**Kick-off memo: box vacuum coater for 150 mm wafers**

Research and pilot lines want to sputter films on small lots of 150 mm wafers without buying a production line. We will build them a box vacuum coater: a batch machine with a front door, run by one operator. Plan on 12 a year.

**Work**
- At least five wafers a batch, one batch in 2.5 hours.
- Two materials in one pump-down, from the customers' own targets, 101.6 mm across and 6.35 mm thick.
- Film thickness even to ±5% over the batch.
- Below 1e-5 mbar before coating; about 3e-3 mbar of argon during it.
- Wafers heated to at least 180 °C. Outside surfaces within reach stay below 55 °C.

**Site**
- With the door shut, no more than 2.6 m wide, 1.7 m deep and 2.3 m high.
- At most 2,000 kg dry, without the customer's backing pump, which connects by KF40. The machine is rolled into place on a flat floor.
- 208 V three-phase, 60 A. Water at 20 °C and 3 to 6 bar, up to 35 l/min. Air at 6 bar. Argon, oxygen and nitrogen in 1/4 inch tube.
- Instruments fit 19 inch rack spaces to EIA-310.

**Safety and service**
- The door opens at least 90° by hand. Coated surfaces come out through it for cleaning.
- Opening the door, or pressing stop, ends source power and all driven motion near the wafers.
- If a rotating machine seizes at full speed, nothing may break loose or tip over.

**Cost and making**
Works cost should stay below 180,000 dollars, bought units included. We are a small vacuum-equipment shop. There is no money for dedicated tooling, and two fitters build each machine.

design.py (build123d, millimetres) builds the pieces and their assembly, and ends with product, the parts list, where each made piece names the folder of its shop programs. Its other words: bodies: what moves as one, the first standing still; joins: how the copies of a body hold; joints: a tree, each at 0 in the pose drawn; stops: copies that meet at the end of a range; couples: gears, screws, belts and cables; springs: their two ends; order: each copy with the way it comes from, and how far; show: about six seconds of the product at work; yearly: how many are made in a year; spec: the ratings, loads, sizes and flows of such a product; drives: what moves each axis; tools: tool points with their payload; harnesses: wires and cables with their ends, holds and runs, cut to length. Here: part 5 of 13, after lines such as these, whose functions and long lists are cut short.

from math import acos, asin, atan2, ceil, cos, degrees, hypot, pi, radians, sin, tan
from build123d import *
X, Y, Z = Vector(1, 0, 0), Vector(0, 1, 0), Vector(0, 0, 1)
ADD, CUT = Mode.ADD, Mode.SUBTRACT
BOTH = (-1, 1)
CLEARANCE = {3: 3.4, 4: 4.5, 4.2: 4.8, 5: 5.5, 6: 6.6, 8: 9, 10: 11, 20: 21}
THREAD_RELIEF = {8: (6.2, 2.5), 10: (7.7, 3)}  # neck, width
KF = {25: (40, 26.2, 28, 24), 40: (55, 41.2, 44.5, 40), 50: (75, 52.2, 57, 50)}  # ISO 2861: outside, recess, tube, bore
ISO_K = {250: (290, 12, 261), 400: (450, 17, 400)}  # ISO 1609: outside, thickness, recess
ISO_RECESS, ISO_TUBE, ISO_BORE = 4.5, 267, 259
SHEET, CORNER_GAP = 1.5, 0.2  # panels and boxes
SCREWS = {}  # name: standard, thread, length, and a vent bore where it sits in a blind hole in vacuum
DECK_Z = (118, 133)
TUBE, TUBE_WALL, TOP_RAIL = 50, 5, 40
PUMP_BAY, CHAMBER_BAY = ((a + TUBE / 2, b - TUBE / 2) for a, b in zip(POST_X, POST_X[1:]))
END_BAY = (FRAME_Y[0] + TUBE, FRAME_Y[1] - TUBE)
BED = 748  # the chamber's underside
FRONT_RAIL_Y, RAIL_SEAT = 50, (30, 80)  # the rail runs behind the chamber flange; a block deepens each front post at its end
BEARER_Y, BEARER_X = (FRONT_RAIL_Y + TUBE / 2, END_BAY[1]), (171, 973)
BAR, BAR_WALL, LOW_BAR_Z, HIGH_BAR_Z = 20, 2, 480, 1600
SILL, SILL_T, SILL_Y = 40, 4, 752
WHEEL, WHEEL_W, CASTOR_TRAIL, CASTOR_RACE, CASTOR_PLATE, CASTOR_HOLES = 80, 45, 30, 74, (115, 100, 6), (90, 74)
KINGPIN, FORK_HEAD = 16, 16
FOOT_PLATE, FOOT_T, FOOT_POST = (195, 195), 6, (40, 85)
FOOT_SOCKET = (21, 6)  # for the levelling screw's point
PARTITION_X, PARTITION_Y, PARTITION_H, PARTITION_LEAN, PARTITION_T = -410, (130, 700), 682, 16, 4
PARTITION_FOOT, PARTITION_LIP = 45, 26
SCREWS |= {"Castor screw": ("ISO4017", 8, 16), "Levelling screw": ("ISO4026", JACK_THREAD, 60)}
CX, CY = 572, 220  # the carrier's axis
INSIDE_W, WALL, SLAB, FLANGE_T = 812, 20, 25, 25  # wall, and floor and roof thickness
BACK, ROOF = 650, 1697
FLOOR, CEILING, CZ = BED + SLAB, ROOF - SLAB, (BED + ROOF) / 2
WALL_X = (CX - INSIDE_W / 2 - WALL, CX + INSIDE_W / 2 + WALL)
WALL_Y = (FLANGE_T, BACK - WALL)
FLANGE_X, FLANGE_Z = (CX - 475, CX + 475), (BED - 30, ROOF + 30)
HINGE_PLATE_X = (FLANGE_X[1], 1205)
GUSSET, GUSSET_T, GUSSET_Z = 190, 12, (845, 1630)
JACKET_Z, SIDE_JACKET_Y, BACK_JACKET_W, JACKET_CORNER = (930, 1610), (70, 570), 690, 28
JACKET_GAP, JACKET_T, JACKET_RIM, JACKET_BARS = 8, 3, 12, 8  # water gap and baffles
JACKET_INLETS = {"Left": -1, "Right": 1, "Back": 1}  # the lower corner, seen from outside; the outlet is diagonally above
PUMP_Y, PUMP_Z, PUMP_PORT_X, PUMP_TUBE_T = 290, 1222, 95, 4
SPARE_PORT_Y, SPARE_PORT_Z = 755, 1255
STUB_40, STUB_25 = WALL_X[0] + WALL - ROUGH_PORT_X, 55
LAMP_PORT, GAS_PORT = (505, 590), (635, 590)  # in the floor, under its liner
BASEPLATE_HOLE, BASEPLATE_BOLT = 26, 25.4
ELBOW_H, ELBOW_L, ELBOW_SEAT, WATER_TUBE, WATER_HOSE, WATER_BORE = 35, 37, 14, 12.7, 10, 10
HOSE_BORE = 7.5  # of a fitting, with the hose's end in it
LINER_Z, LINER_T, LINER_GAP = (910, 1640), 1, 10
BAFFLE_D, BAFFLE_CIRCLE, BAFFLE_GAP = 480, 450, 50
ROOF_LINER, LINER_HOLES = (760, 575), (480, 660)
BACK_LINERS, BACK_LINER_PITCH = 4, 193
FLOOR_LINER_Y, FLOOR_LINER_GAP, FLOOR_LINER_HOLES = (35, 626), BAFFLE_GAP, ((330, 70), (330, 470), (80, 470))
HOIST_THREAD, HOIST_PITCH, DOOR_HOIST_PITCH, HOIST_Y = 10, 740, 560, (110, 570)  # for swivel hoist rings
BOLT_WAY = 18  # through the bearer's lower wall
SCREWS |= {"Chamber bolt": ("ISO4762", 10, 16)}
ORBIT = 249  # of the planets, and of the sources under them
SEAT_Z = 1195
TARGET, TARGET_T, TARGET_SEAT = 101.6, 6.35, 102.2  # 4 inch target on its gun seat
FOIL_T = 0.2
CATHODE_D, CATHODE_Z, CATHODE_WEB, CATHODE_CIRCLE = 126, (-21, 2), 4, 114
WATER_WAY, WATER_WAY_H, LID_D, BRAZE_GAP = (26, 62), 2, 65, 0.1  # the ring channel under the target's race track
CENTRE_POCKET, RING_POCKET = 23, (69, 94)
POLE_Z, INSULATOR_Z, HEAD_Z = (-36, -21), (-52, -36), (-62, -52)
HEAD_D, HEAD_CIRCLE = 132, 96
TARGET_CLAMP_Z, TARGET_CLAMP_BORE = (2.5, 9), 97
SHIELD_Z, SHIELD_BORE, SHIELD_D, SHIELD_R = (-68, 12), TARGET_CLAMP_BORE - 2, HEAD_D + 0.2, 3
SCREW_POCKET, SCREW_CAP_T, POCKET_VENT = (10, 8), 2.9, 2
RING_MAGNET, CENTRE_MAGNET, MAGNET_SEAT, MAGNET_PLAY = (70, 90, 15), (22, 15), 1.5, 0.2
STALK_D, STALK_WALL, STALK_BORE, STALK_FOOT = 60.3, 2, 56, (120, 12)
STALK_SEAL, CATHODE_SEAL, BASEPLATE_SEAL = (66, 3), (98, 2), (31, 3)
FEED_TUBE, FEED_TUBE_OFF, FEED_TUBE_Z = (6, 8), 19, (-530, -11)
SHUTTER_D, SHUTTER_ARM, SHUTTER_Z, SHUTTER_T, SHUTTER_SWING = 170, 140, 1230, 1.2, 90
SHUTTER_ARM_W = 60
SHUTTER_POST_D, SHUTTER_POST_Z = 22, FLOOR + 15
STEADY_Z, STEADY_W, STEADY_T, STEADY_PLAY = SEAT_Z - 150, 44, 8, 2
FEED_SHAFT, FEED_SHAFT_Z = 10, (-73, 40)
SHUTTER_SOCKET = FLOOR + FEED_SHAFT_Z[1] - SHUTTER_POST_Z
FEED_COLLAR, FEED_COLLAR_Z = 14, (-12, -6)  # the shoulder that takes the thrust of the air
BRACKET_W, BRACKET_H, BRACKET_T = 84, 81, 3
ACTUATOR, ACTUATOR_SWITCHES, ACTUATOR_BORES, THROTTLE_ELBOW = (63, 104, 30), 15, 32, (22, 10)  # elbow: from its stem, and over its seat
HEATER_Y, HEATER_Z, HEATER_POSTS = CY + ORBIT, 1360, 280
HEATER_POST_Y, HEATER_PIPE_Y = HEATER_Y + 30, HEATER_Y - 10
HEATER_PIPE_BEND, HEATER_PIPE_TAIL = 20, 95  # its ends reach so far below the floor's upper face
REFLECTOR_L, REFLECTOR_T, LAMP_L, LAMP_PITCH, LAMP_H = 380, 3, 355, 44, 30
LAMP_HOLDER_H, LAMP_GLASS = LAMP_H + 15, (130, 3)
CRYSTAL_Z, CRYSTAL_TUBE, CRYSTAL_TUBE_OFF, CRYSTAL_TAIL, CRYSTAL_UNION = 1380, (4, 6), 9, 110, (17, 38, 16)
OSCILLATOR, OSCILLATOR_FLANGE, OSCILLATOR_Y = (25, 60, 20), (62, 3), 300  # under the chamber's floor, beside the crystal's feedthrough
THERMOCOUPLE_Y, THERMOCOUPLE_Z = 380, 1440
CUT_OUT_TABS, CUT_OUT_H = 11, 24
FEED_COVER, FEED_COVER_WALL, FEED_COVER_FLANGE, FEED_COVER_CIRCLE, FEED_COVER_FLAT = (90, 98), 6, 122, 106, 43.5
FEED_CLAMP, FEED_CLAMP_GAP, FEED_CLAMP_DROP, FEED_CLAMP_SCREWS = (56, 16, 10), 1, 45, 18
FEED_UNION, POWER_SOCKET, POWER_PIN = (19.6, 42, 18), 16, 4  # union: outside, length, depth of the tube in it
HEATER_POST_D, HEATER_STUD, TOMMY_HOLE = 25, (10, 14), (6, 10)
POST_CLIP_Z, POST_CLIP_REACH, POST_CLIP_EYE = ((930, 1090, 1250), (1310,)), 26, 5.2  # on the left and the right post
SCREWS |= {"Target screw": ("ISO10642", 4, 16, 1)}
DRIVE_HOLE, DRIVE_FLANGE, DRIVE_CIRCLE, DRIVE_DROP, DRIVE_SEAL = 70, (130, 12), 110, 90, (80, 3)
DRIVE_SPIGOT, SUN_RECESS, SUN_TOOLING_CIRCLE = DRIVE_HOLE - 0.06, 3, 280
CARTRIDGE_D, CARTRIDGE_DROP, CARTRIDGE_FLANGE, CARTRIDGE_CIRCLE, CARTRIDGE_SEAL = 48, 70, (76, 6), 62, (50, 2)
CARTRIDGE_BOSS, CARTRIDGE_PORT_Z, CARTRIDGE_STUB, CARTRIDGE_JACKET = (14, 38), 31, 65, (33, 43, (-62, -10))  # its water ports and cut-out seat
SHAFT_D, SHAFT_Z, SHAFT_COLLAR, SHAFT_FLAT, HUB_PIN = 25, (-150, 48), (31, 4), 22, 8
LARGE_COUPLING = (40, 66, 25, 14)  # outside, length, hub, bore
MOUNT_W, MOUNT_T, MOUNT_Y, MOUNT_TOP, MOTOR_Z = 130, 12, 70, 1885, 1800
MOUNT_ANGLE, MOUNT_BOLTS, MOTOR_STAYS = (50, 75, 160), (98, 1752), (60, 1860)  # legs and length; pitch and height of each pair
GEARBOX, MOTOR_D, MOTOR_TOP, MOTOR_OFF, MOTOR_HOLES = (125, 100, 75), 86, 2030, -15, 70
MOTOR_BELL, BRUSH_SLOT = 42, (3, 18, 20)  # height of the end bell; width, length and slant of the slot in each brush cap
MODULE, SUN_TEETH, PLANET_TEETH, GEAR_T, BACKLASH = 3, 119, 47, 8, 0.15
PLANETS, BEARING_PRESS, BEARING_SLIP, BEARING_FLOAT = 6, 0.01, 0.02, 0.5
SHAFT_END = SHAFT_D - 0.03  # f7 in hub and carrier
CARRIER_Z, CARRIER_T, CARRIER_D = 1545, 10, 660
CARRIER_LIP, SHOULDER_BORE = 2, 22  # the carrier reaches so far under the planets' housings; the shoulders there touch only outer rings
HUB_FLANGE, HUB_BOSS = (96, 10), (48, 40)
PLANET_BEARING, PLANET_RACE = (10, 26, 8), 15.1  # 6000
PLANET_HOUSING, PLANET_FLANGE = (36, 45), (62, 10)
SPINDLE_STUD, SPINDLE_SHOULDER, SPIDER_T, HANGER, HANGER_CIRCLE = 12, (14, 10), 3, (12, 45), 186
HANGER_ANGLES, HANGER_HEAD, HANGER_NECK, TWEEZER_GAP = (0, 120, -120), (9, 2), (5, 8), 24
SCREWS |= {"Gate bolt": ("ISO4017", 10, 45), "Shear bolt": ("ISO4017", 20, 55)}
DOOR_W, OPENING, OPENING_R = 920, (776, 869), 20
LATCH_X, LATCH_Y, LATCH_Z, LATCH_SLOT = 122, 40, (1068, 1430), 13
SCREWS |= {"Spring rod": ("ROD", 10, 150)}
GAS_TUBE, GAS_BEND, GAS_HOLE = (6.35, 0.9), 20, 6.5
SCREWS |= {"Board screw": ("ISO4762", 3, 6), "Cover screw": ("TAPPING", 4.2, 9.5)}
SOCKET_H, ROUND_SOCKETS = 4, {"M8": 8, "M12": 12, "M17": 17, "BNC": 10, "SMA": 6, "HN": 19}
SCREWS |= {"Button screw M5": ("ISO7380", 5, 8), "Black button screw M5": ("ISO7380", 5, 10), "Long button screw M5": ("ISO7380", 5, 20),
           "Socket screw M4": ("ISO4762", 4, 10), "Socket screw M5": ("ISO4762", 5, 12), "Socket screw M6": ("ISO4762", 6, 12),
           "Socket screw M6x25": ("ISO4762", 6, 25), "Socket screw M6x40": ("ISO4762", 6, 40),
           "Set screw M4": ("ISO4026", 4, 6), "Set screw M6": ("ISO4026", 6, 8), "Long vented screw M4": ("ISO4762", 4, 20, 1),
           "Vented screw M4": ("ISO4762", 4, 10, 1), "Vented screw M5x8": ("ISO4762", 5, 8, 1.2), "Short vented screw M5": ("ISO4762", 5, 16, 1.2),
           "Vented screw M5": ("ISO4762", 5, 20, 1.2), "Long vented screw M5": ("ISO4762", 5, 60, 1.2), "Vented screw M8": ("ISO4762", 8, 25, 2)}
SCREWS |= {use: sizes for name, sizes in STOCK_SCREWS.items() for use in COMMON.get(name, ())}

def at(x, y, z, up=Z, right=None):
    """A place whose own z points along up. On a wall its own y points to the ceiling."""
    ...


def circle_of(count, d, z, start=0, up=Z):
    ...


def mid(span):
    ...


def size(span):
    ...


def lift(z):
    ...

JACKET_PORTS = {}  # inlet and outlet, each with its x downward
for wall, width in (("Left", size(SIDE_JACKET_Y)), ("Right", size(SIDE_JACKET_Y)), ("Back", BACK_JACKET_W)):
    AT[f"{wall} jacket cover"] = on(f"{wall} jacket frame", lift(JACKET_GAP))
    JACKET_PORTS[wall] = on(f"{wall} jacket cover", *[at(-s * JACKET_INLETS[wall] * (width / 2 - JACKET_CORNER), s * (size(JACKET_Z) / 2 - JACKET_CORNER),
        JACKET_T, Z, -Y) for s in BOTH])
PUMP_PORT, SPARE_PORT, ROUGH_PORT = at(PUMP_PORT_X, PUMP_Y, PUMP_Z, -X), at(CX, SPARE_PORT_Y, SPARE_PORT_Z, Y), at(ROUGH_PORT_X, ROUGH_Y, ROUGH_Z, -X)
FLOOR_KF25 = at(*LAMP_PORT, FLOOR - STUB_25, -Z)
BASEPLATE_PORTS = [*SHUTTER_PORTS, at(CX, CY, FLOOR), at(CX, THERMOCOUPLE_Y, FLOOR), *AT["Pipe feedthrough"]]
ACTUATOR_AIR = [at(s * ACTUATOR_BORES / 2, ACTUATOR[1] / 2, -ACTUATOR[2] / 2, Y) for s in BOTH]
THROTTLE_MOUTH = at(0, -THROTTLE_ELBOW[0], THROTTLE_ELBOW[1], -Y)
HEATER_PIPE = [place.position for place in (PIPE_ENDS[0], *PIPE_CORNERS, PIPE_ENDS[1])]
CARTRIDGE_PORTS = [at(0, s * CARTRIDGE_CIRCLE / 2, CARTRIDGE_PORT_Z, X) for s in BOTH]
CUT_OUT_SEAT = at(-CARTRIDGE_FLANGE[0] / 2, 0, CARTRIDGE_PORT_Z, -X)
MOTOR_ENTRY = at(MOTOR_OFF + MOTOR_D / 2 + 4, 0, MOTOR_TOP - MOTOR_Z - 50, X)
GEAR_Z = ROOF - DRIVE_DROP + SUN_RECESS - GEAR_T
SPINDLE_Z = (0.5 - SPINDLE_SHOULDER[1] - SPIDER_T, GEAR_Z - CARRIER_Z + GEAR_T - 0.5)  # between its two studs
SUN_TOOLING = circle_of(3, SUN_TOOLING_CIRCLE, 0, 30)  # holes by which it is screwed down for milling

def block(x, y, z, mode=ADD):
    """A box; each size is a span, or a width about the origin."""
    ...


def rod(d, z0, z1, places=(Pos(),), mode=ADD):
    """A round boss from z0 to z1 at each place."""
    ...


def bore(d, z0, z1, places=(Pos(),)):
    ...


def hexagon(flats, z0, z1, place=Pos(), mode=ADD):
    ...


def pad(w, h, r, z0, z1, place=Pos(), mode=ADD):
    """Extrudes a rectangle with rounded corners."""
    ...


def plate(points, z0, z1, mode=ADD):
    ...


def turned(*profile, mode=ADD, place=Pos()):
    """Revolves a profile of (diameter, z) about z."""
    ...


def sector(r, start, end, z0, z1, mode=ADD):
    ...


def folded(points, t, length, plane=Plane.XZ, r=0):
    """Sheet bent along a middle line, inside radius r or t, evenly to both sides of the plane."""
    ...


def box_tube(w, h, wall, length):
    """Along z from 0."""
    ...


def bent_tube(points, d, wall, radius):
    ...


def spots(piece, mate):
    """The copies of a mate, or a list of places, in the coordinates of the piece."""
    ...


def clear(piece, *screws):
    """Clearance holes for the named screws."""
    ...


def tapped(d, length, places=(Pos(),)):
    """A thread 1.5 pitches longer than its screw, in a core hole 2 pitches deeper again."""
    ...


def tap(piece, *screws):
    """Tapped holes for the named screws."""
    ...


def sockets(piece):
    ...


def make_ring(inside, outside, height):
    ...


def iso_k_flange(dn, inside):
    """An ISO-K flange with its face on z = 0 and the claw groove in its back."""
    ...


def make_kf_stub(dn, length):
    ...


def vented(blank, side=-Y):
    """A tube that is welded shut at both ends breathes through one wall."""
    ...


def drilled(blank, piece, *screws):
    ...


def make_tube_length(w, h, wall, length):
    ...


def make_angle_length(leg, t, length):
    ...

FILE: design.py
def make_end_top_rail():
    return drilled(make_tube_length(TUBE, TOP_RAIL, TUBE_WALL, size(END_BAY)), "End top rail", "End plate screw")


def make_bed_rail():
    return vented(make_tube_length(TUBE, TUBE, TUBE_WALL, size(CHAMBER_BAY)))


def make_rail_seat():
    """Welded to the back of a front post and flush with its side, it takes the rear half of the bed rail's end, which is welded all round."""
    with BuildPart() as seat:
        block(TUBE, (0, RAIL_SEAT[0]), RAIL_SEAT[1])
    return seat.part


def make_bearer():
    """One of the two tubes that the chamber is bolted to."""
    with BuildPart() as bearer:
        box_tube(TUBE, TUBE, TUBE_WALL, size(BEARER_Y))
        clear("Bearer", "Chamber bolt")
        bore(BOLT_WAY, 1, TUBE, spots("Bearer", "Chamber bolt"))
    return bearer.part


def make_long_lock_bar():
    return vented(make_tube_length(BAR, BAR, BAR_WALL, size(CHAMBER_BAY)))


def make_short_lock_bar():
    return vented(make_tube_length(BAR, BAR, BAR_WALL, size(PUMP_BAY)))


def make_end_lock_bar():
    return vented(make_tube_length(BAR, BAR, BAR_WALL, size(END_BAY)))


def make_sill():
    return make_angle_length(SILL, SILL_T, size(PUMP_BAY))


def make_castor_plate():
    w, h, t = CASTOR_PLATE
    with BuildPart() as top:
        pad(w, h, 10, -t, 0)
        rod(CASTOR_RACE, -2 * t, -t)
        under = -2 * t - FORK_HEAD
        turned((0, -t), (KINGPIN, -t), (KINGPIN, under), (2 * KINGPIN, under), (2 * KINGPIN - 4, under - 4), (0, under - 4))  # riveted over under the fork
        clear("Castor plate", "Castor screw")
    return top.part


def make_castor_fork():
    axle, top, inside, outside = WHEEL / 2 - DECK_Z[0], -2 * CASTOR_PLATE[2], WHEEL_W / 2 + 1, WHEEL_W / 2 + 7
    with BuildPart() as fork:
        rod(CASTOR_RACE + 6, top - FORK_HEAD, top)
        fillet(fork.edges().sort_by(Axis.Z)[-1], 5)
        bore(KINGPIN + 0.1, top - FORK_HEAD, top)
        for y in (inside, -outside):
            with BuildSketch(Plane.XZ.offset(y)) as cheek:
                Polygon((-26, top - FORK_HEAD), (-CASTOR_TRAIL - 20, axle - 16), (-CASTOR_TRAIL + 12, axle - 16), (26, top - FORK_HEAD), align=None)
                fillet(cheek.vertices().group_by(Axis.Y)[0], 14)
            extrude(amount=outside - inside, dir=-Y)
        rod(12, -outside - 11, outside + 11, [at(-CASTOR_TRAIL, 0, axle, Y)])
        for side in BOTH:
            hexagon(19, outside, outside + 8, at(-CASTOR_TRAIL, 0, axle, Y * side))
    return fork.part


def make_castor_wheel():
    with BuildPart() as wheel:
        Cylinder(WHEEL / 2, WHEEL_W)
        fillet(wheel.edges().filter_by(GeomType.CIRCLE), 4)
        Hole(6.05)
    return wheel.part


def make_foot_plate():
    with BuildPart() as foot:
        pad(*FOOT_PLATE, 4, 0, FOOT_T)
    return foot.part


def make_foot_post():
    with BuildPart() as post:
        rod(FOOT_POST[0], 0, FOOT_POST[1])
        chamfer(post.edges().sort_by(Axis.Z)[-1], 2)
        bore(FOOT_SOCKET[0], FOOT_POST[1] - FOOT_SOCKET[1], FOOT_POST[1])
    return post.part


def make_partition():
    """A leaning sheet between the wet services and the electrical end."""
    t, lean = PARTITION_T, radians(PARTITION_LEAN)
    top = ((PARTITION_H - t / 2) * tan(lean), PARTITION_H)
    with BuildPart() as partition:
        folded([(-PARTITION_FOOT, t / 2), (0, t / 2), top, (top[0] + PARTITION_LIP * cos(lean), top[1] - PARTITION_LIP * sin(lean))], t, size(PARTITION_Y))
        clear("Partition", "Partition screw")
        tap("Partition", "Foreline stay screw")
    return partition.part


# ======== Chamber ========


def make_chamber_floor():
    """Sources, shutters, probes, gas and the heater's current and water come through it; all its threads are blind."""
    with BuildPart() as floor:
        block(size(WALL_X), (0, BACK - FLANGE_T), (0, SLAB))
        bore(STALK_BORE, -SLAB, 0, spots("Chamber floor", "Stalk foot"))
        bore(BASEPLATE_HOLE, -SLAB, 0, spots("Chamber floor", BASEPLATE_PORTS))
        bore(KF[25][2] + 0.2, -STUB_25, 0, spots("Chamber floor", [FLOOR_KF25]))
        bore(GAS_HOLE, 0, SLAB, spots("Chamber floor", [at(*GAS_PORT, BED)]))
        tap("Chamber floor", "Chamber bolt", "Stalk screw", "Actuator bracket screw", "Feed cover screw", "Floor liner screw", "Oscillator screw")
        tapped(*HEATER_STUD, spots("Chamber floor", "Heater post"))
    return floor.part


def make_chamber_roof():
    """It carries the carrier's drive on an O-ring."""
    with BuildPart() as roof:
        block(size(WALL_X), (0, BACK - FLANGE_T), (0, SLAB))
        bore(DRIVE_HOLE, -SLAB, 0, spots("Chamber roof", "Drive housing"))
        tap("Chamber roof", "Roof screw", "Liner screw")
        tapped(HOIST_THREAD, 13, spots("Chamber roof", [at(CX + s * HOIST_PITCH / 2, y, ROOF) for s in BOTH for y in HOIST_Y]))
        seal_groove(DRIVE_SEAL, 0, -1, spots("Chamber roof", "Drive housing")[0])
    return roof.part


def side_wall(piece):
    block(size(WALL_Y), CEILING - FLOOR, (-WALL, 0))
    tap(piece, "Liner screw")


def make_right_wall():
    with BuildPart() as wall:
        side_wall("Right wall")
        tapped(HOIST_THREAD, 8, spots("Right wall", [at(WALL_X[1], mid(WALL_Y), JACKET_Z[1] + 30, X)]))
    return wall.part


def make_left_wall():
    """The pumping side, with the ISO-K400 port and the roughing port."""
    with BuildPart() as wall:
        side_wall("Left wall")
        bore(ISO_K[400][2] + 2 * PUMP_TUBE_T + 0.4, -STUB_40, 0, spots("Left wall", [PUMP_PORT]))
        bore(KF[40][2] + 0.2, 0, STUB_40, spots("Left wall", "Large stub"))
        tap("Left wall", "Baffle screw")
    return wall.part


def make_back_wall():
    """It takes the spare port and the low row of gauge, vent and relief ports."""
    with BuildPart() as wall:
        block(size(WALL_X), CEILING - FLOOR, (-WALL, 0))
        bore(ISO_TUBE + 0.4, 0, SPARE_PORT_Y - WALL_Y[1], spots("Back wall", "Spare port"))
        bore(KF[40][2] + 0.2, 0, STUB_40, spots("Back wall", "Large stub"))
        bore(KF[25][2] + 0.2, 0, STUB_25, spots("Back wall", "Chamber stub"))
        tap("Back wall", "Liner screw")
    return wall.part


def latch_slots(piece):
    for place in spots(piece, [at(LATCH_X, 0, z) for z in LATCH_Z]):
        pad(80, LATCH_SLOT, LATCH_SLOT / 2 - 0.5, -FLANGE_T, FLANGE_T, Pos(place.position - X * (40 - LATCH_SLOT / 2)), CUT)


def make_chamber_flange():
    """The flat face that the door's O-ring seals on; it is milled on the welded and stress-relieved chamber."""
    with BuildPart() as flange:
        block(size(FLANGE_X), size(FLANGE_Z), (-FLANGE_T, 0))
        pad(*OPENING, OPENING_R, -FLANGE_T, 0, mode=CUT)
        latch_slots("Chamber flange")
    return flange.part


def make_hinge_plate():
    """It widens the chamber flange to the right and takes the door's weight, backed by two gussets."""
    with BuildPart() as strip:
        block(size(HINGE_PLATE_X), size(FLANGE_Z), (-FLANGE_T, 0))
        tapped(HOIST_THREAD, 17, [at(0, size(FLANGE_Z) / 2, -FLANGE_T / 2, Y)])
    return strip.part


def make_gusset():
    with BuildPart() as gusset:
        plate([(12, 0), (GUSSET, 0), (GUSSET, 15), (15, GUSSET), (0, GUSSET), (0, 12)], 0, GUSSET_T)
    return gusset.part


def make_jacket_frame(wall, w, port=None, tube=0):
    """The rim and the baffles of a water jacket, in one cut. The water passes each baffle at one end, or round the port."""
    inner_w, inner_h = w - 2 * JACKET_RIM, size(JACKET_Z) - 2 * JACKET_RIM
    centre = spots(f"{wall} jacket frame", [port])[0].position if port else Vector()
    with BuildPart() as frame:
        pad(w, size(JACKET_Z), 6, 0, JACKET_GAP)
        block(inner_w, inner_h, (0, JACKET_GAP), CUT)
        for k in range(JACKET_BARS):
            y = round(inner_h * ((k + 1) / (JACKET_BARS + 1) - 0.5))
            off, reach = abs(y - centre.Y), tube / 2 + 20
            if port and off < reach - 10:
                half = round((reach ** 2 - off ** 2) ** 0.5)
                bars = [(-inner_w / 2, centre.X - half), (centre.X + half, inner_w / 2)]
            else:
                bars = [(-inner_w / 2 + 40, inner_w / 2) if BOTH[k % 2] != JACKET_INLETS[wall] else (-inner_w / 2, inner_w / 2 - 40)]
            for bar in bars:
                if size(bar) > 10:
                    block(bar, (y - 5, y + 5), (0, JACKET_GAP))
    return frame.part


def make_jacket_cover(wall, w, port=None, tube=0):
    piece = f"{wall} jacket cover"
    with BuildPart() as cover:
        pad(w - 8, size(JACKET_Z) - 8, 4, 0, JACKET_T)
        bore(WATER_BORE, -JACKET_T, 0, spots(piece, JACKET_PORTS[wall]))
        if port:
            bore(tube + 0.4, -150, 0, spots(piece, [port]))
    return cover.part


def make_left_jacket_frame():
    return make_jacket_frame("Left", size(SIDE_JACKET_Y), PUMP_PORT, ISO_K[400][2] + 2 * PUMP_TUBE_T)


def make_right_jacket_frame():
    return make_jacket_frame("Right", size(SIDE_JACKET_Y))


def make_back_jacket_frame():
    return make_jacket_frame("Back", BACK_JACKET_W, SPARE_PORT, ISO_TUBE)


def make_left_jacket_cover():
    return make_jacket_cover("Left", size(SIDE_JACKET_Y), PUMP_PORT, ISO_K[400][2] + 2 * PUMP_TUBE_T)


def make_right_jacket_cover():
    return make_jacket_cover("Right", size(SIDE_JACKET_Y))


def make_back_jacket_cover():
    return make_jacket_cover("Back", BACK_JACKET_W, SPARE_PORT, ISO_TUBE)


def compression_ends(socket, *ways):
    """The weld end of a fitting on z = 0, and a compression end along each way."""
    outlets = [at(0, 0, ELBOW_H, side) for side in ways]
    rod(18, 0, ELBOW_H)
    rod(18, 0, 22, outlets)
    for outlet in outlets:
        hexagon(22, 20, ELBOW_L, outlet)
    bore(WATER_BORE, 0, ELBOW_H + 5)
    bore(HOSE_BORE, 0, ELBOW_SEAT, outlets)
    bore(socket, ELBOW_SEAT, ELBOW_L, outlets)


def make_elbow(socket):
    with BuildPart() as elbow:
        block(22, 20, (ELBOW_H - 11, ELBOW_H + 11))
        fillet(elbow.edges().filter_by(Axis.Y).group_by(Axis.Z)[-1].sort_by(Axis.X)[0], 9)
        compression_ends(socket, X)
    return elbow.part


def make_wall_tee():
    with BuildPart() as tee:
        block(22, 20, (ELBOW_H - 11, ELBOW_H + 11))
        compression_ends(HOSE_BORE, X, -X)
    return tee.part


def make_pump_port_flange():
    with BuildPart() as flange:
        iso_k_flange(400, ISO_K[400][2])
    return flange.part


def make_pump_port_tube():
    return make_ring(ISO_K[400][2], ISO_K[400][2] + 2 * PUMP_TUBE_T, WALL_X[0] + WALL - PUMP_PORT_X - ISO_K[400][1])


def make_spare_port():
    with BuildPart() as port:
        iso_k_flange(250, ISO_BORE)
        turned((ISO_BORE, ISO_K[250][1]), (ISO_TUBE, ISO_K[250][1]), (ISO_TUBE, SPARE_PORT_Y - WALL_Y[1]), (ISO_BORE, SPARE_PORT_Y - WALL_Y[1]))
    return port.part


def make_large_stub():
    return make_kf_stub(40, STUB_40)


def make_small_stub():
    return make_kf_stub(25, STUB_25)


def make_right_liner():
    with BuildPart() as liner:
        pad(size(WALL_Y) - 30, size(LINER_Z), 8, 0, LINER_T)
        clear("Right liner", "Liner screw")
    return liner.part


def make_left_liner():
    with BuildPart() as liner:
        add(make_right_liner())
        bore(ISO_K[400][2], -BAFFLE_GAP, 0, spots("Left liner", "Baffle"))
        bore(14, 0, BAFFLE_GAP, spots("Left liner", "Baffle spacer"))
    return liner.part


def make_back_liner():
    """One of four strips. Each slides along the wall behind the heater, turns in the right corner and leaves edgewise past the source."""
    with BuildPart() as liner:
        pad(BACK_LINER_PITCH - 1, size(LINER_Z), 3, 0, LINER_T)
        clear("Back liner", "Liner screw")
    return liner.part


def make_roof_liner():
    """It slides out over the gears; its slot for the drive housing lies in the carrier's shadow."""
    with BuildPart() as liner:
        pad(*ROOF_LINER[::-1], 8, 0, LINER_T)
        with BuildSketch():
            SlotCenterPoint((ROOF_LINER[1] / 2, 0), (CY - mid(WALL_Y), 0), DRIVE_HOLE + 6)
        extrude(amount=LINER_T, mode=CUT)
        clear("Roof liner", "Liner screw")
    return liner.part


def make_floor_liner():
    """It catches the flakes, roofs the lamps' feedthrough, and slides in round the stalks, posts and probes."""
    with BuildPart() as liner:
        pad(ROOF_LINER[0], size(FLOOR_LINER_Y), 8, 0, SHEET, Pos(0, mid(FLOOR_LINER_Y)))
        with BuildSketch():
            SlotCenterPoint((0, FLOOR_LINER_Y[1]), (0, CY), 2 * CRYSTAL_TUBE_OFF + 12)
            for x, y, d in ((ORBIT, CY, STALK_D), (HEATER_POSTS / 2, HEATER_PIPE_Y, HEATER_POST_D)):
                for side in BOTH:
                    SlotCenterPoint((side * x, FLOOR_LINER_Y[1]), (side * x, y), round(d + 6))
        extrude(amount=SHEET, mode=CUT)
        clear("Floor liner", "Floor liner screw")
    return liner.part


def make_baffle():
    """It keeps vapour and flakes out of the pump port."""
    with BuildPart() as baffle:
        rod(BAFFLE_D, 0, SHEET)
        clear("Baffle", "Baffle screw")
    return baffle.part


# ======== Magnetrons, shutters, lamps and crystal ========


def groove_of(seal):
    """Middle diameter, width and depth of a face groove that squeezes an O-ring by a quarter."""
    inside, cord = seal
    return inside + cord, 1.35 * cord, 0.75 * cord


def seal_groove(seal, z, into, place=Pos()):
    d, w, depth = groove_of(seal)
    turned((d - w, z), (d + w, z), (d + w, z + into * depth), (d - w, z + into * depth), mode=CUT, place=place)


def flat(d, z):
    """A flat 1 deep toward +x on a shaft, for a set screw."""
    block((d / 2 - 1, d), d, z, CUT)


def make_cathode():
    """The copper block under the target. Water runs both ways round a flat ring channel; the magnets stand dry in pockets inside and outside it."""
    low, top = CATHODE_Z[0], -CATHODE_WEB
    (inner, outer), step = WATER_WAY, top - WATER_WAY_H
    with BuildPart() as cathode:
        rod(CATHODE_D, *CATHODE_Z)
        bore(TARGET_SEAT, 0, CATHODE_Z[1])
        bore(CENTRE_POCKET, low, top)
        turned((inner, low), (LID_D, low), (LID_D, step), (outer, step), (outer, top), (inner, top), mode=CUT)
        turned((RING_POCKET[0], low), (RING_POCKET[1], low), (RING_POCKET[1], top), (RING_POCKET[0], top), mode=CUT)
        seal_groove(CATHODE_SEAL, low, 1)
        tap("Cathode", "Target screw", "Cathode screw")
    return cathode.part


def make_cathode_lid():
    """Brazed in with the feed tubes, it shuts the channel: no seal lies between water and vacuum."""
    with BuildPart() as lid:
        add(make_ring(WATER_WAY[0] + BRAZE_GAP, LID_D - BRAZE_GAP, -CATHODE_WEB - WATER_WAY_H - CATHODE_Z[0]))
        bore(FEED_TUBE[0], 0, -FEED_TUBE_Z[0], spots("Cathode lid", "Feed tube"))
        bore(FEED_TUBE[1] + BRAZE_GAP, 0, size(FEED_TUBE_Z), spots("Cathode lid", "Feed tube"))
    return lid.part


def make_disc(d, t):
    with BuildPart() as disc:
        rod(d, 0, t)
    return disc.part


def make_target_clamp():
    """It stands clear of the cathode, so its screws press the target onto the cooled seat."""
    low, high = TARGET_CLAMP_Z
    with BuildPart() as clamp:
        turned((TARGET_SEAT, low), (CATHODE_D, low), (CATHODE_D, high), (TARGET_CLAMP_BORE + 3, high), (TARGET_CLAMP_BORE, high - 1.5),
               (TARGET_CLAMP_BORE, FOIL_T + TARGET_T), (TARGET_SEAT, FOIL_T + TARGET_T))
        clear("Target clamp", "Target screw")
    return clamp.part


def make_pole_plate():
    """It closes the magnets' circuit; their pockets are open to the air in the stalk, past the feed tubes."""
    with BuildPart() as pole:
        rod(CATHODE_D, *POLE_Z)
        with BuildSketch(Plane.XY.offset(POLE_Z[1])):  # seats that keep the magnets centred
            Circle((RING_MAGNET[1] + MAGNET_PLAY) / 2)
            Circle((RING_MAGNET[0] - MAGNET_PLAY) / 2, mode=CUT)
            Circle((CENTRE_MAGNET[0] + MAGNET_PLAY) / 2)
        extrude(amount=-MAGNET_SEAT, mode=CUT)
        bore(FEED_TUBE[1] + 1, 0, size(FEED_TUBE_Z), spots("Pole plate", "Feed tube"))
        clear("Pole plate", "Cathode screw")
        bore(8, 0, 5, spots("Pole plate", "Cathode screw"))
        bore(POCKET_VENT, 0, CATHODE_D - CATHODE_CIRCLE, circle_of(6, CATHODE_CIRCLE, POLE_Z[0] + 2.5, 30, X))
        tap("Pole plate", "Insulator screw")
    return pole.part


def make_insulator():
    """It parts the live cathode from the earthed stalk; the two sets of screws never meet, and the live heads' pockets are vented to the rim."""
    with BuildPart() as insulator:
        rod(CATHODE_D, *INSULATOR_Z)
        bore(STALK_BORE, *INSULATOR_Z)
        seal_groove(STALK_SEAL, INSULATOR_Z[0], 1)
        seal_groove(STALK_SEAL, INSULATOR_Z[1], -1)
        clear("Insulator", "Insulator screw")
        bore(SCREW_POCKET[0], 0, SCREW_POCKET[1], spots("Insulator", "Insulator screw"))
        bore(POCKET_VENT, 0, CATHODE_D - HEAD_CIRCLE, circle_of(4, HEAD_CIRCLE, INSULATOR_Z[0] + 5.5, 45, X))
        tap("Insulator", "Head screw")
    return insulator.part


def make_insulator_cap():
    """Pressed into its pocket, it lies between a live screw's head and the earthed stalk head."""
    return make_disc(SCREW_POCKET[0] + 0.08, SCREW_CAP_T)


def make_stalk_head():
    with BuildPart() as head:
        rod(HEAD_D, *HEAD_Z)
        bore(STALK_BORE, *HEAD_Z)
        clear("Stalk head", "Head screw")
        tap("Stalk head", "Shield screw")
    return head.part


def make_stalk():
    """Open to the air inside; the live feed tubes run down through it."""
    return make_ring(STALK_D - 2 * STALK_WALL, STALK_D, SEAT_Z + HEAD_Z[0] - FLOOR - STALK_FOOT[1])


def make_stalk_foot():
    with BuildPart() as foot:
        add(make_ring(STALK_BORE, *STALK_FOOT))
        seal_groove(STALK_SEAL, 0, 1)
        clear("Stalk foot", "Stalk screw")
    return foot.part


def make_feed_tube():
    """Carries the cooling water and the cathode's current."""
    return make_ring(*FEED_TUBE, size(FEED_TUBE_Z))


def make_feed_clamp():
    """Two like halves squeeze both feed tubes; the socket's pin plugs into the middle."""
    w, h, t = FEED_CLAMP
    with BuildPart() as half:
        block(w, h, (0, t))
        bore(FEED_TUBE[1], -h, h, [at(s * FEED_TUBE_OFF, 0, -FEED_CLAMP_GAP / 2, Y) for s in BOTH])
        for d, x in ((CLEARANCE[4], FEED_CLAMP_SCREWS / 2), (4, -FEED_CLAMP_SCREWS / 2), (POWER_PIN + 0.1, 0)):
            bore(d, 0, t, [Pos(x, 0)])
    return half.part


def make_union(tube, d, length, depth):
    """A push-in union from a steel tube of this bore and outside to a water hose."""
    inside, outside = tube
    with BuildPart() as union:
        turned((outside, 0), (outside + 6, 0), (outside + 6, 3), (d, 3), (d, length - 3), (WATER_HOSE + 6, length - 3), (WATER_HOSE + 6, length),
               (inside, length), (inside, depth), (outside, depth))
    return union.part


def make_feed_cover():
    """An earthed can round the live ends of the feed tubes."""
    (d, h), t = FEED_COVER, FEED_COVER_WALL
    with BuildPart() as can:
        turned((d - 2 * t, 0), (FEED_COVER_FLANGE, 0), (FEED_COVER_FLANGE, t), (d, t), (d, h - 2), (d - 4, h), (0, h), (0, h - t), (d - 2 * t, h - t))
        block(d, (FEED_COVER_FLAT, d), (FEED_CLAMP_DROP - 13, FEED_CLAMP_DROP + 13), CUT)
        bore(POWER_SOCKET, -2 * t, 0, spots("Feed cover", "Power socket"))  # M16 x 1
        bore(FEED_UNION[0] + 0.4, 0, h, spots("Feed cover", "Feed union"))
        clear("Feed cover", "Feed cover screw")
    return can.part


def make_power_socket():
    clamp = FEED_CLAMP_GAP / 2 + FEED_CLAMP[2] - FEED_COVER_FLAT
    with BuildPart() as socket:
        hexagon(22, 0, 4)
        rod(POWER_SOCKET, -8, 0)
        rod(ROUND_SOCKETS["HN"], 0, 18)
        rod(10, clamp + 3, 0)  # sleeve
        rod(POWER_PIN + 0.1, clamp - 9, 0)
    return socket.part


def make_anode_shield():
    """Earthed; it overhangs the clamp, and stands so close to the cathode that the glow burns only over the target."""
    low, high = SHIELD_Z
    with BuildPart() as shield:
        rod(SHIELD_D + 2 * SHEET, low, high + SHEET)
        fillet(shield.edges().sort_by(Axis.Z)[-1], SHIELD_R + SHEET)
        offset(amount=-SHEET, openings=shield.faces().sort_by(Axis.Z)[0])
        bore(SHIELD_BORE, high - 1, high + SHEET)
        clear("Anode shield", "Shield screw")
    return shield.part


def baseplate_bolt():
    """The head, seal groove and shank of a feedthrough for a baseplate hole."""
    rod(45, 0, 12)
    rod(BASEPLATE_BOLT, -50, 0)
    seal_groove(BASEPLATE_SEAL, 0, 1)


def make_shutter_feedthrough():
    with BuildPart() as housing:
        baseplate_bolt()
        bore(FEED_SHAFT + 0.1, -50, 12)
        bore(FEED_COLLAR + 1, FEED_COLLAR_Z[0], FEED_COLLAR_Z[1] + 0.1)
    return housing.part


def make_shutter_shaft():
    low, high = FEED_SHAFT_Z
    with BuildPart() as shaft:
        rod(FEED_SHAFT, low, high)
        rod(FEED_COLLAR, *FEED_COLLAR_Z)
        flat(FEED_SHAFT, (low, low + 12))
        flat(FEED_SHAFT, (high - 20, high))
    return shaft.part


def make_crystal_sensor():
    top = CRYSTAL_Z - FLOOR
    with BuildPart() as sensor:
        baseplate_bolt()
        rod(CRYSTAL_TUBE[1], -CRYSTAL_TAIL, top, [Pos(s * CRYSTAL_TUBE_OFF, 0) for s in BOTH])  # water in and out
        rod(4, 0, top)
        rod(7, -62, -50, [Pos(0, 8)])
        sockets("Crystal sensor")
        pad(28, 60, 12, top, top + 16, Pos(0, -18))
        bore(8, top, top + 2, [Pos(0, -32)])  # the crystal's window
    return sensor.part


def make_crystal_oscillator():
    """It drives the crystal over a short lead. The monitor's coax brings its supply and takes back the frequency."""
    (w, length, h), (flange_w, flange_t) = OSCILLATOR, OSCILLATOR_FLANGE
    with BuildPart() as oscillator:
        pad(flange_w, length, 3, 0, flange_t)
        pad(w, length, 3, 0, h)
        sockets("Crystal oscillator")
        clear("Crystal oscillator", "Oscillator screw")
    return oscillator.part


def make_thermocouple():
    with BuildPart() as probe:
        baseplate_bolt()
        rod(6, 0, HEATER_Z - FLOOR)  # support tube
        rod(3, 0, THERMOCOUPLE_Z - FLOOR)
        block(16, 8, (-66, -50))  # terminals
    return probe.part


def make_pipe_feedthrough():
    """The nut on the air side squeezes an O-ring onto the pipe."""
    with BuildPart() as feedthrough:
        baseplate_bolt()
        hexagon(19, -66, -50)
        bore(FEED_TUBE[1], -66, 12)
    return feedthrough.part

def make_shutter_post():
    with BuildPart() as post:
        rod(SHUTTER_POST_D, 0, SHUTTER_Z - SHUTTER_POST_Z)
        bore(FEED_SHAFT, 0, SHUTTER_SOCKET)
        bore(SCREWS["Post set screw"][1], -SHUTTER_POST_D / 2, 0, spots("Shutter post", "Post set screw"))
        tap("Shutter post", "Shutter screw")
    return post.part


def make_shutter_steady():
    """Its eye stands clear of the shutter's post, and catches it before a knock can bend the feedthrough's shaft."""
    with BuildPart() as steady:
        with BuildSketch():
            SlotCenterPoint((0, SHUTTER_ARM / 2), (0, SHUTTER_ARM), STEADY_W)
            Circle(STALK_D / 2, mode=CUT)
        extrude(amount=STEADY_T)
        bore(SHUTTER_POST_D + STEADY_PLAY, 0, STEADY_T, [Pos(0, SHUTTER_ARM)])
    return steady.part


def make_shutter_blade():
    """It covers the target while that cleans itself, and ends the coating."""
    with BuildPart() as blade:
        with BuildSketch():
            with Locations((SHUTTER_ARM, 0)):
                Circle(SHUTTER_D / 2)
            with Locations((SHUTTER_ARM / 2, 0)):
                SlotCenterToCenter(SHUTTER_ARM, SHUTTER_ARM_W)
        extrude(amount=SHUTTER_T)
        clear("Shutter blade", "Shutter screw")
    return blade.part


def hat(w, h, foot, t, length):
    """A top-hat section: feet on z = 0, crown h away, w wide inside."""
    side, low, high = w / 2 + t / 2, t / 2 * (1 if h > 0 else -1), h - t / 2 * (1 if h > 0 else -1)
    folded([(-w / 2 - foot, low), (-side, low), (-side, high), (side, high), (side, low), (w / 2 + foot, low)], t, length)


def make_actuator_bracket():
    with BuildPart() as bracket:
        hat(BRACKET_W, -BRACKET_H, 30, BRACKET_T, 56)
        bore(16, -BRACKET_H, 0)
        clear("Actuator bracket", "Actuator bracket screw", "Actuator screw")
    return bracket.part


def make_actuator_case():
    """Two racks turn the shaft. Each piston runs into an air cushion, and ends on an adjusting screw."""
    w, length, h = ACTUATOR
    adjusters = [at(s * ACTUATOR_BORES / 2, -length / 2, -h / 2, -Y) for s in BOTH]
    with BuildPart() as case:
        block(w, length, (-h, 0))
        rod(40, -h - ACTUATOR_SWITCHES, -h)  # end switches
        rod(8, 0, 10, adjusters)
        for place in adjusters:
            hexagon(13, 0, 4, place)
        bore(5, -6, 0, ACTUATOR_AIR)
        bore(FEED_SHAFT + 0.1, -h, 0)
        bore(4, -12, 0, spots("Actuator case", "Actuator screw"))
        sockets("Actuator case")
    return case.part


def make_air_throttle():
    """Its needle meters the air that leaves the actuator, so that the shutter swings at a steady speed."""
    reach, height = THROTTLE_ELBOW
    with BuildPart() as throttle:
        turned((0, -4), (5, -4), (5, 0), (10, 0), (10, height + 7), (5, height + 7), (5, height + 17), (0, height + 17))
        hexagon(8, height + 7, height + 11)
        rod(9, -reach, 0, [THROTTLE_MOUTH])
        rod(11.5, -14, 0, [THROTTLE_MOUTH])
        bore(2.5, -4, height + 2)
        bore(2, -reach, 0, [THROTTLE_MOUTH])
        bore(6, -12, 0, [THROTTLE_MOUTH])
    return throttle.part


def make_actuator_shaft():
    with BuildPart() as shaft:
        rod(FEED_SHAFT, -ACTUATOR[2], 20)
        flat(FEED_SHAFT, (8, 20))
    return shaft.part


def make_coupling_hub(outside, length, hub, shaft, screw):
    with BuildPart() as half:
        for k in range(3):
            sector(outside / 2, 15 + 120 * k, 45 + 120 * k, hub, length - hub - 2)
        bore(0.6 * outside, hub, length)
        rod(outside, 0, hub)
        bore(shaft, 0, hub)
        bore(screw, 0, outside, [at(0, 0, hub / 2, X)])
    return half.part


def make_coupling_spider(outside, length, hub, shaft):
    half = length / 2 - hub
    with BuildPart() as spider:
        rod(0.6 * outside - 0.6, -half, half)
        for k in range(6):
            sector(outside / 2, 60 * k - 15, 60 * k + 15, -half, half)
        bore(shaft + 2, -half, half)
    return spider.part


def make_heater_post():
    (stud, length), d, top = HEATER_STUD, HEATER_POST_D, HEATER_Z - FLOOR
    neck, relief = THREAD_RELIEF[stud]
    with BuildPart() as post:
        turned((0, -length), (stud - 2, -length), (stud, 1 - length), (stud, -relief), (neck, -relief), (neck, 0), (d, 0), (d, top), (0, top))
        bore(TOMMY_HOLE[0], -d, d, [at(0, 0, TOMMY_HOLE[1], Y)])
        bore(2.5, -length, TOMMY_HOLE[1])  # vents the floor's blind thread
        tap("Heater post", "Reflector screw")
    return post.part


def make_post_clip():
    """It springs onto the post and carries the lamps' wires in its eye."""
    eye = [Pos(POST_CLIP_REACH, 0)]
    with BuildPart() as clip:
        Cylinder(HEATER_POST_D / 2 + 0.8, 10)
        block((0, POST_CLIP_REACH), 1.6, 10)
        rod(POST_CLIP_EYE + 4, -5, 5, eye)
        bore(POST_CLIP_EYE, -5, 5, eye)
        Hole(HEATER_POST_D / 2)
        block((-HEATER_POST_D, 0), 10, 10, CUT)
    return clip.part


def make_reflector():
    """An open trough of polished copper under the planets' orbit. It throws the lamps' heat up to the wafers, and leads what it absorbs to the water."""
    t = REFLECTOR_T
    with BuildPart() as reflector:
        folded([(-70, 55), (-48, t / 2), (48, t / 2), (70, 55)], t, REFLECTOR_L, Plane.YZ)
        clear("Reflector", "Reflector screw", "Lamp holder screw")
    return reflector.part


def make_heater_pipe():
    """One length, brazed along the reflector's underside; both ends leave through the floor, so no water joint lies in the vacuum."""
    with BuildPart() as pipe:
        bent_tube(HEATER_PIPE, FEED_TUBE[1], size(FEED_TUBE) / 2, HEATER_PIPE_BEND)
    return pipe.part


def make_lamp():
    with BuildPart() as lamp:
        rod(11, 22 - LAMP_L / 2, LAMP_L / 2 - 22, [at(0, 0, 0, X)])
        with Locations(*[(s * (LAMP_L / 2 - 11), 0) for s in BOTH]):
            Box(22, 8, 15)
    return lamp.part


def make_lamp_holder():
    with BuildPart() as holder:
        block(18, 20, (0, LAMP_HOLDER_H))
        block(18, 8, (LAMP_H - 7.5, LAMP_HOLDER_H), CUT)
        bore(4, 0, 11)
    return holder.part


def make_lamp_glass():
    """It lies on the holders between the trough's sides, and takes the stray coating in place of lamps and terminals."""
    with BuildPart() as glass:
        block(REFLECTOR_L, LAMP_GLASS[0], (0, LAMP_GLASS[1]))
    return glass.part


def make_lamp_cut_out():
    with BuildPart() as thermostat:
        rod(4, -7, 0)
        hexagon(17, 0, 4)
        rod(16, 4, 14)
        with Locations(*[(s * CUT_OUT_TABS / 2, 0) for s in BOTH]):
            block(0.8, 6.3, (14, CUT_OUT_H))  # tabs
    return thermostat.part


# ======== Carrier drive ========


def make_drive_housing():
    """It takes the rotary feedthrough from above, and carries the sun gear on its foot."""
    (flange, t), body, low, floor = DRIVE_FLANGE, DRIVE_SPIGOT, -DRIVE_DROP, -CARTRIDGE_DROP - 2
    with BuildPart() as housing:
        turned((CARTRIDGE_D + 0.6, t), (flange - 2, t), (flange, t - 1), (flange, 0), (body, 0), (body, low + 1), (body - 2, low), (35, low), (35, floor),
               (CARTRIDGE_D, floor), (CARTRIDGE_D, t - 1))
        clear("Drive housing", "Roof screw")
        tap("Drive housing", "Cartridge screw", "Sun screw")
    return housing.part


def make_carrier_feedthrough():
    """Magnetic fluid seals its shaft, inside a water jacket; its own bearings take the carrier's weight and the thrust of the air."""
    (flange, t), seat, (boss, top), (inner, outer, (low, high)) = CARTRIDGE_FLANGE, DRIVE_FLANGE[1], CARTRIDGE_BOSS, CARTRIDGE_JACKET
    riser, channel = (inner + outer) / 4, 4.5
    with BuildPart() as cartridge:
        rod(CARTRIDGE_D - 2, -CARTRIDGE_DROP, 0)
        rod(CARTRIDGE_D - 0.05, 0, seat)
        rod(flange, seat, seat + t)
        block(boss, flange, (seat + t, seat + t + 4))
        with PolarLocations(CARTRIDGE_CIRCLE / 2, 3, 90, 270):
            block(boss, boss, (seat + t, top))
        rod(FEED_TUBE[1], 0, CARTRIDGE_STUB, CARTRIDGE_PORTS)
        turned((inner, low), (outer, low), (outer, high), (inner, high), mode=CUT)
        bore(FEED_TUBE[0], -3, CARTRIDGE_STUB, CARTRIDGE_PORTS)
        for side in BOTH:
            bore(channel, seat + t, CARTRIDGE_PORT_Z, [Pos(0, side * CARTRIDGE_CIRCLE / 2)])
            bore(channel + 1, riser - 3, CARTRIDGE_CIRCLE / 2 + 3, [at(0, 0, seat + t, Y * side)])
            bore(channel, high, seat + t, [Pos(0, side * riser)])
        bore(4, -9, 0, [CUT_OUT_SEAT])
        bore(SHAFT_D + 0.1, -CARTRIDGE_DROP, seat)
        bore(SHAFT_COLLAR[0] + 1, seat - SHAFT_COLLAR[1], seat + 0.1)
        bore(LARGE_COUPLING[3] + 0.1, seat, top)
        seal_groove(CARTRIDGE_SEAL, seat, 1)
        clear("Carrier feedthrough", "Cartridge screw")
    return cartridge.part


def make_drive_shaft():
    """The feedthrough's shaft; its end centres the carrier."""
    (low, high), stub, top = SHAFT_Z, LARGE_COUPLING[3], DRIVE_FLANGE[1]
    seat = top - SHAFT_COLLAR[1]
    with BuildPart() as shaft:
        turned((0, low), (SHAFT_END - 2, low), (SHAFT_END, low + 3), (SHAFT_END, seat), (SHAFT_COLLAR[0], seat), (SHAFT_COLLAR[0], top), (stub, top),
               (stub, high - 0.5), (stub - 1, high), (0, high))
        flat(stub, (high - SHAFT_FLAT, high))
        bore(HUB_PIN, -5, HUB_BOSS[0], spots("Drive shaft", "Hub pin"))
    return shaft.part


def make_mount_foot():
    w, h, length = MOUNT_ANGLE
    with BuildPart() as foot:
        plate([(0, 0), (w, 0), (w, MOUNT_T), (MOUNT_T, MOUNT_T), (MOUNT_T, h), (0, h)], 0, length)
        clear("Mount foot", "Roof screw", "Mount bolt")
    return foot.part


def make_mount_upright():
    with BuildPart() as upright:
        block(MOUNT_W, (0, MOUNT_TOP - ROOF), (0, MOUNT_T))
        clear("Mount upright", "Stay screw")
        tap("Mount upright", "Mount bolt")
    return upright.part


def make_mount_shelf():
    with BuildPart() as shelf:
        block(MOUNT_W, (-GEARBOX[1] / 2, MOUNT_Y), (0, MOUNT_T))
        bore(30, 0, MOUNT_T)
        clear("Mount shelf", "Motor screw")
    return shelf.part


def make_motor_case():
    w, d, h = GEARBOX
    top, axis = MOTOR_TOP - MOTOR_Z, Pos(MOTOR_OFF, 0)
    with BuildPart() as case:
        pad(w, d, 12, 0, h, axis)
        rod(MOTOR_D, h, top, [axis])
        fillet(case.edges().sort_by(Axis.Z)[-1], 5)
        brushes = [at(MOTOR_OFF, s * (MOTOR_D / 2 + 3), top - 22, Y * s) for s in BOTH]
        rod(28, -10, 0, brushes)
        bore(20, -1.5, 0, brushes)
        for brush in brushes:
            pad(*BRUSH_SLOT[:2], 1, -2.8, 0, brush * Rot(0, 0, BRUSH_SLOT[2]), CUT)
        turned((MOTOR_D + 1, -1), (MOTOR_D + 1, 1), (MOTOR_D - 1, 0), mode=CUT, place=axis * lift(top - MOTOR_BELL))  # seam
        rod(14, -10, 0, [MOTOR_ENTRY])
        bore(LARGE_COUPLING[3] + 0.1, 0, 40)
        bore(6, -28, 0, spots("Motor case", "Motor screw"))
        bore(6, -12, 0, spots("Motor case", "Motor stay"))
    return case.part


def make_motor_shaft():
    _, length, hub, d = LARGE_COUPLING
    end = ROOF + SHAFT_Z[1] + length - 2 * hub - MOTOR_Z
    with BuildPart() as shaft:
        rod(d, end, 40)
        flat(d, (end, end + SHAFT_FLAT))
    return shaft.part


def spur_gear(teeth):
    """Involute teeth of 20 degrees, the first on +x."""
    pitch, angle = MODULE * teeth / 2, radians(20)

    def flank(k, side, r):
        roll = acos(pitch * cos(angle) / r)
        a = 2 * pi * k / teeth + side * ((pi * MODULE / 2 - BACKLASH) / (2 * pitch) + tan(angle) - angle - tan(roll) + roll)
        return r * cos(a), r * sin(a)

    radii, edges = (pitch - 1.25 * MODULE, pitch - 0.2 * MODULE, pitch + MODULE), []
    for k in range(teeth):
        rise, fall = ([flank(k, side, r) for r in radii] for side in BOTH)
        edges += [Edge.make_three_point_arc(*rise), Edge.make_line(rise[2], fall[2]), Edge.make_three_point_arc(*fall[::-1]),
                  Edge.make_line(fall[0], flank(k + 1, -1, radii[0]))]
    extrude(Face(Wire(edges)), GEAR_T, dir=Z)


def make_sun_gear():
    """It stands still, centred by its recess on the drive housing's foot; the planets roll round it."""
    with BuildPart() as gear:
        spur_gear(SUN_TEETH)
        bore(30, 0, GEAR_T)
        bore(DRIVE_HOLE, GEAR_T - SUN_RECESS, GEAR_T)
        bore(80, 0, GEAR_T, circle_of(6, 210, 0))
        bore(CLEARANCE[5], 0, GEAR_T, SUN_TOOLING)
        clear("Sun gear", "Sun screw")
    return gear.part


def d_hole(t):
    """Takes the planet spindle and its flat."""
    d = PLANET_BEARING[0]
    with BuildSketch() as hole:
        Circle(d / 2 + 0.05)
        with Locations((d - 0.9, 0)):
            Rectangle(d, d, mode=CUT)
    extrude(hole.sketch, t, mode=CUT)


def make_planet_gear():
    with BuildPart() as gear:
        spur_gear(PLANET_TEETH)
        d_hole(GEAR_T)
        bore(32, 0, GEAR_T, circle_of(5, 76, 0))
    return gear.part


def make_carrier():
    """The disc that leads the six planets round over the sources. It is closed, and reaches out past the gears, to keep their dust off the wafers.

    A lip under each housing keeps the floating bearing in, and the coating out of it.
    """
    with BuildPart() as carrier:
        rod(CARRIER_D, -CARRIER_LIP, CARRIER_T)
        bore(PLANET_HOUSING[0], -BEARING_FLOAT, CARRIER_T, spots("Carrier", "Planet housing"))
        bore(SHOULDER_BORE, -CARRIER_LIP, 0, spots("Carrier", "Planet housing"))
        bore(SHAFT_D, -CARRIER_LIP, CARRIER_T)
        clear("Carrier", "Carrier screw")
        tap("Carrier", "Planet housing screw")
    return carrier.part


def make_carrier_hub():
    """A cross pin drives it and hangs it on the shaft."""
    with BuildPart() as hub:
        rod(HUB_FLANGE[0], 0, HUB_FLANGE[1])
        rod(HUB_BOSS[0], 0, HUB_BOSS[1])
        bore(SHAFT_D, 0, HUB_BOSS[1])
        bore(HUB_PIN, -5, HUB_BOSS[0], spots("Carrier hub", "Hub pin"))
        tap("Carrier hub", "Carrier screw")
    return hub.part


def make_planet_housing():
    """The upper bearing is pressed in against its shoulder and carries the spindle; the lower one floats in a deeper slip seat."""
    (d, h), (_, seat, w) = PLANET_HOUSING, PLANET_BEARING
    tight, free = seat - BEARING_PRESS, seat + BEARING_SLIP
    with BuildPart() as housing:
        rod(d - 0.1, 0, h)
        rod(PLANET_FLANGE[0], CARRIER_T, CARRIER_T + PLANET_FLANGE[1])
        turned((0, 0), (free + 1, 0), (free, 0.5), (free, w + BEARING_FLOAT), (SHOULDER_BORE, w + BEARING_FLOAT), (SHOULDER_BORE, h - w),
               (tight, h - w), (tight, h - 0.5), (tight + 1, h), (0, h), mode=CUT)
        clear("Planet housing", "Planet housing screw")
    return housing.part


def make_planet_spindle():
    """A flat at each end drives gear and spider; the upper nut clamps the bearings' inner rings."""
    d, (shoulder, drop), (low, high), (neck, relief) = PLANET_BEARING[0] - BEARING_SLIP / 2, SPINDLE_SHOULDER, SPINDLE_Z, THREAD_RELIEF[8]
    stud = ((d, -0.5), (d - 1, 0), (neck, 0), (neck, relief), (8, relief), (8, SPINDLE_STUD - 0.75), (6.5, SPINDLE_STUD), (0, SPINDLE_STUD))
    with BuildPart() as spindle:
        turned(*[(w, low - z) for w, z in stud[::-1]], (d, -drop), (shoulder, -drop), (shoulder, 0), (d, 0), *[(w, high + z) for w, z in stud])
        flat(d, (GEAR_Z - CARRIER_Z, high))
        flat(d, (low, -drop))
    return spindle.part


def make_planet_sleeve():
    return make_ring(10.1, SPINDLE_SHOULDER[0], PLANET_HOUSING[1] - 2 * PLANET_BEARING[2])


def make_gear_spacer():
    return make_ring(10.1, SPINDLE_SHOULDER[0], GEAR_Z - CARRIER_Z - PLANET_HOUSING[1])


def make_spider():
    with BuildPart() as spider:
        with BuildSketch():
            Circle(25)
            with Locations(*[Rot(0, 0, angle) * Pos(HANGER_CIRCLE / 4, 0) for angle in HANGER_ANGLES]):
                SlotCenterToCenter(HANGER_CIRCLE / 2, 16)
        extrude(amount=SPIDER_T)
        d_hole(SPIDER_T)
        clear("Spider", "Hanger screw")
    return spider.part


def make_hanger():
    """The wafer ring hangs on its head."""
    (d, length), (head, head_t), (neck, neck_l) = HANGER, HANGER_HEAD, HANGER_NECK
    with BuildPart() as hanger:
        turned((0, 0), (head - 1.5, 0), (head, 0.75), (head, head_t), (neck, head_t), (neck, head_t + neck_l), (d, head_t + neck_l), (d, length), (0, length))
        tap("Hanger", "Hanger screw")
    return hanger.part
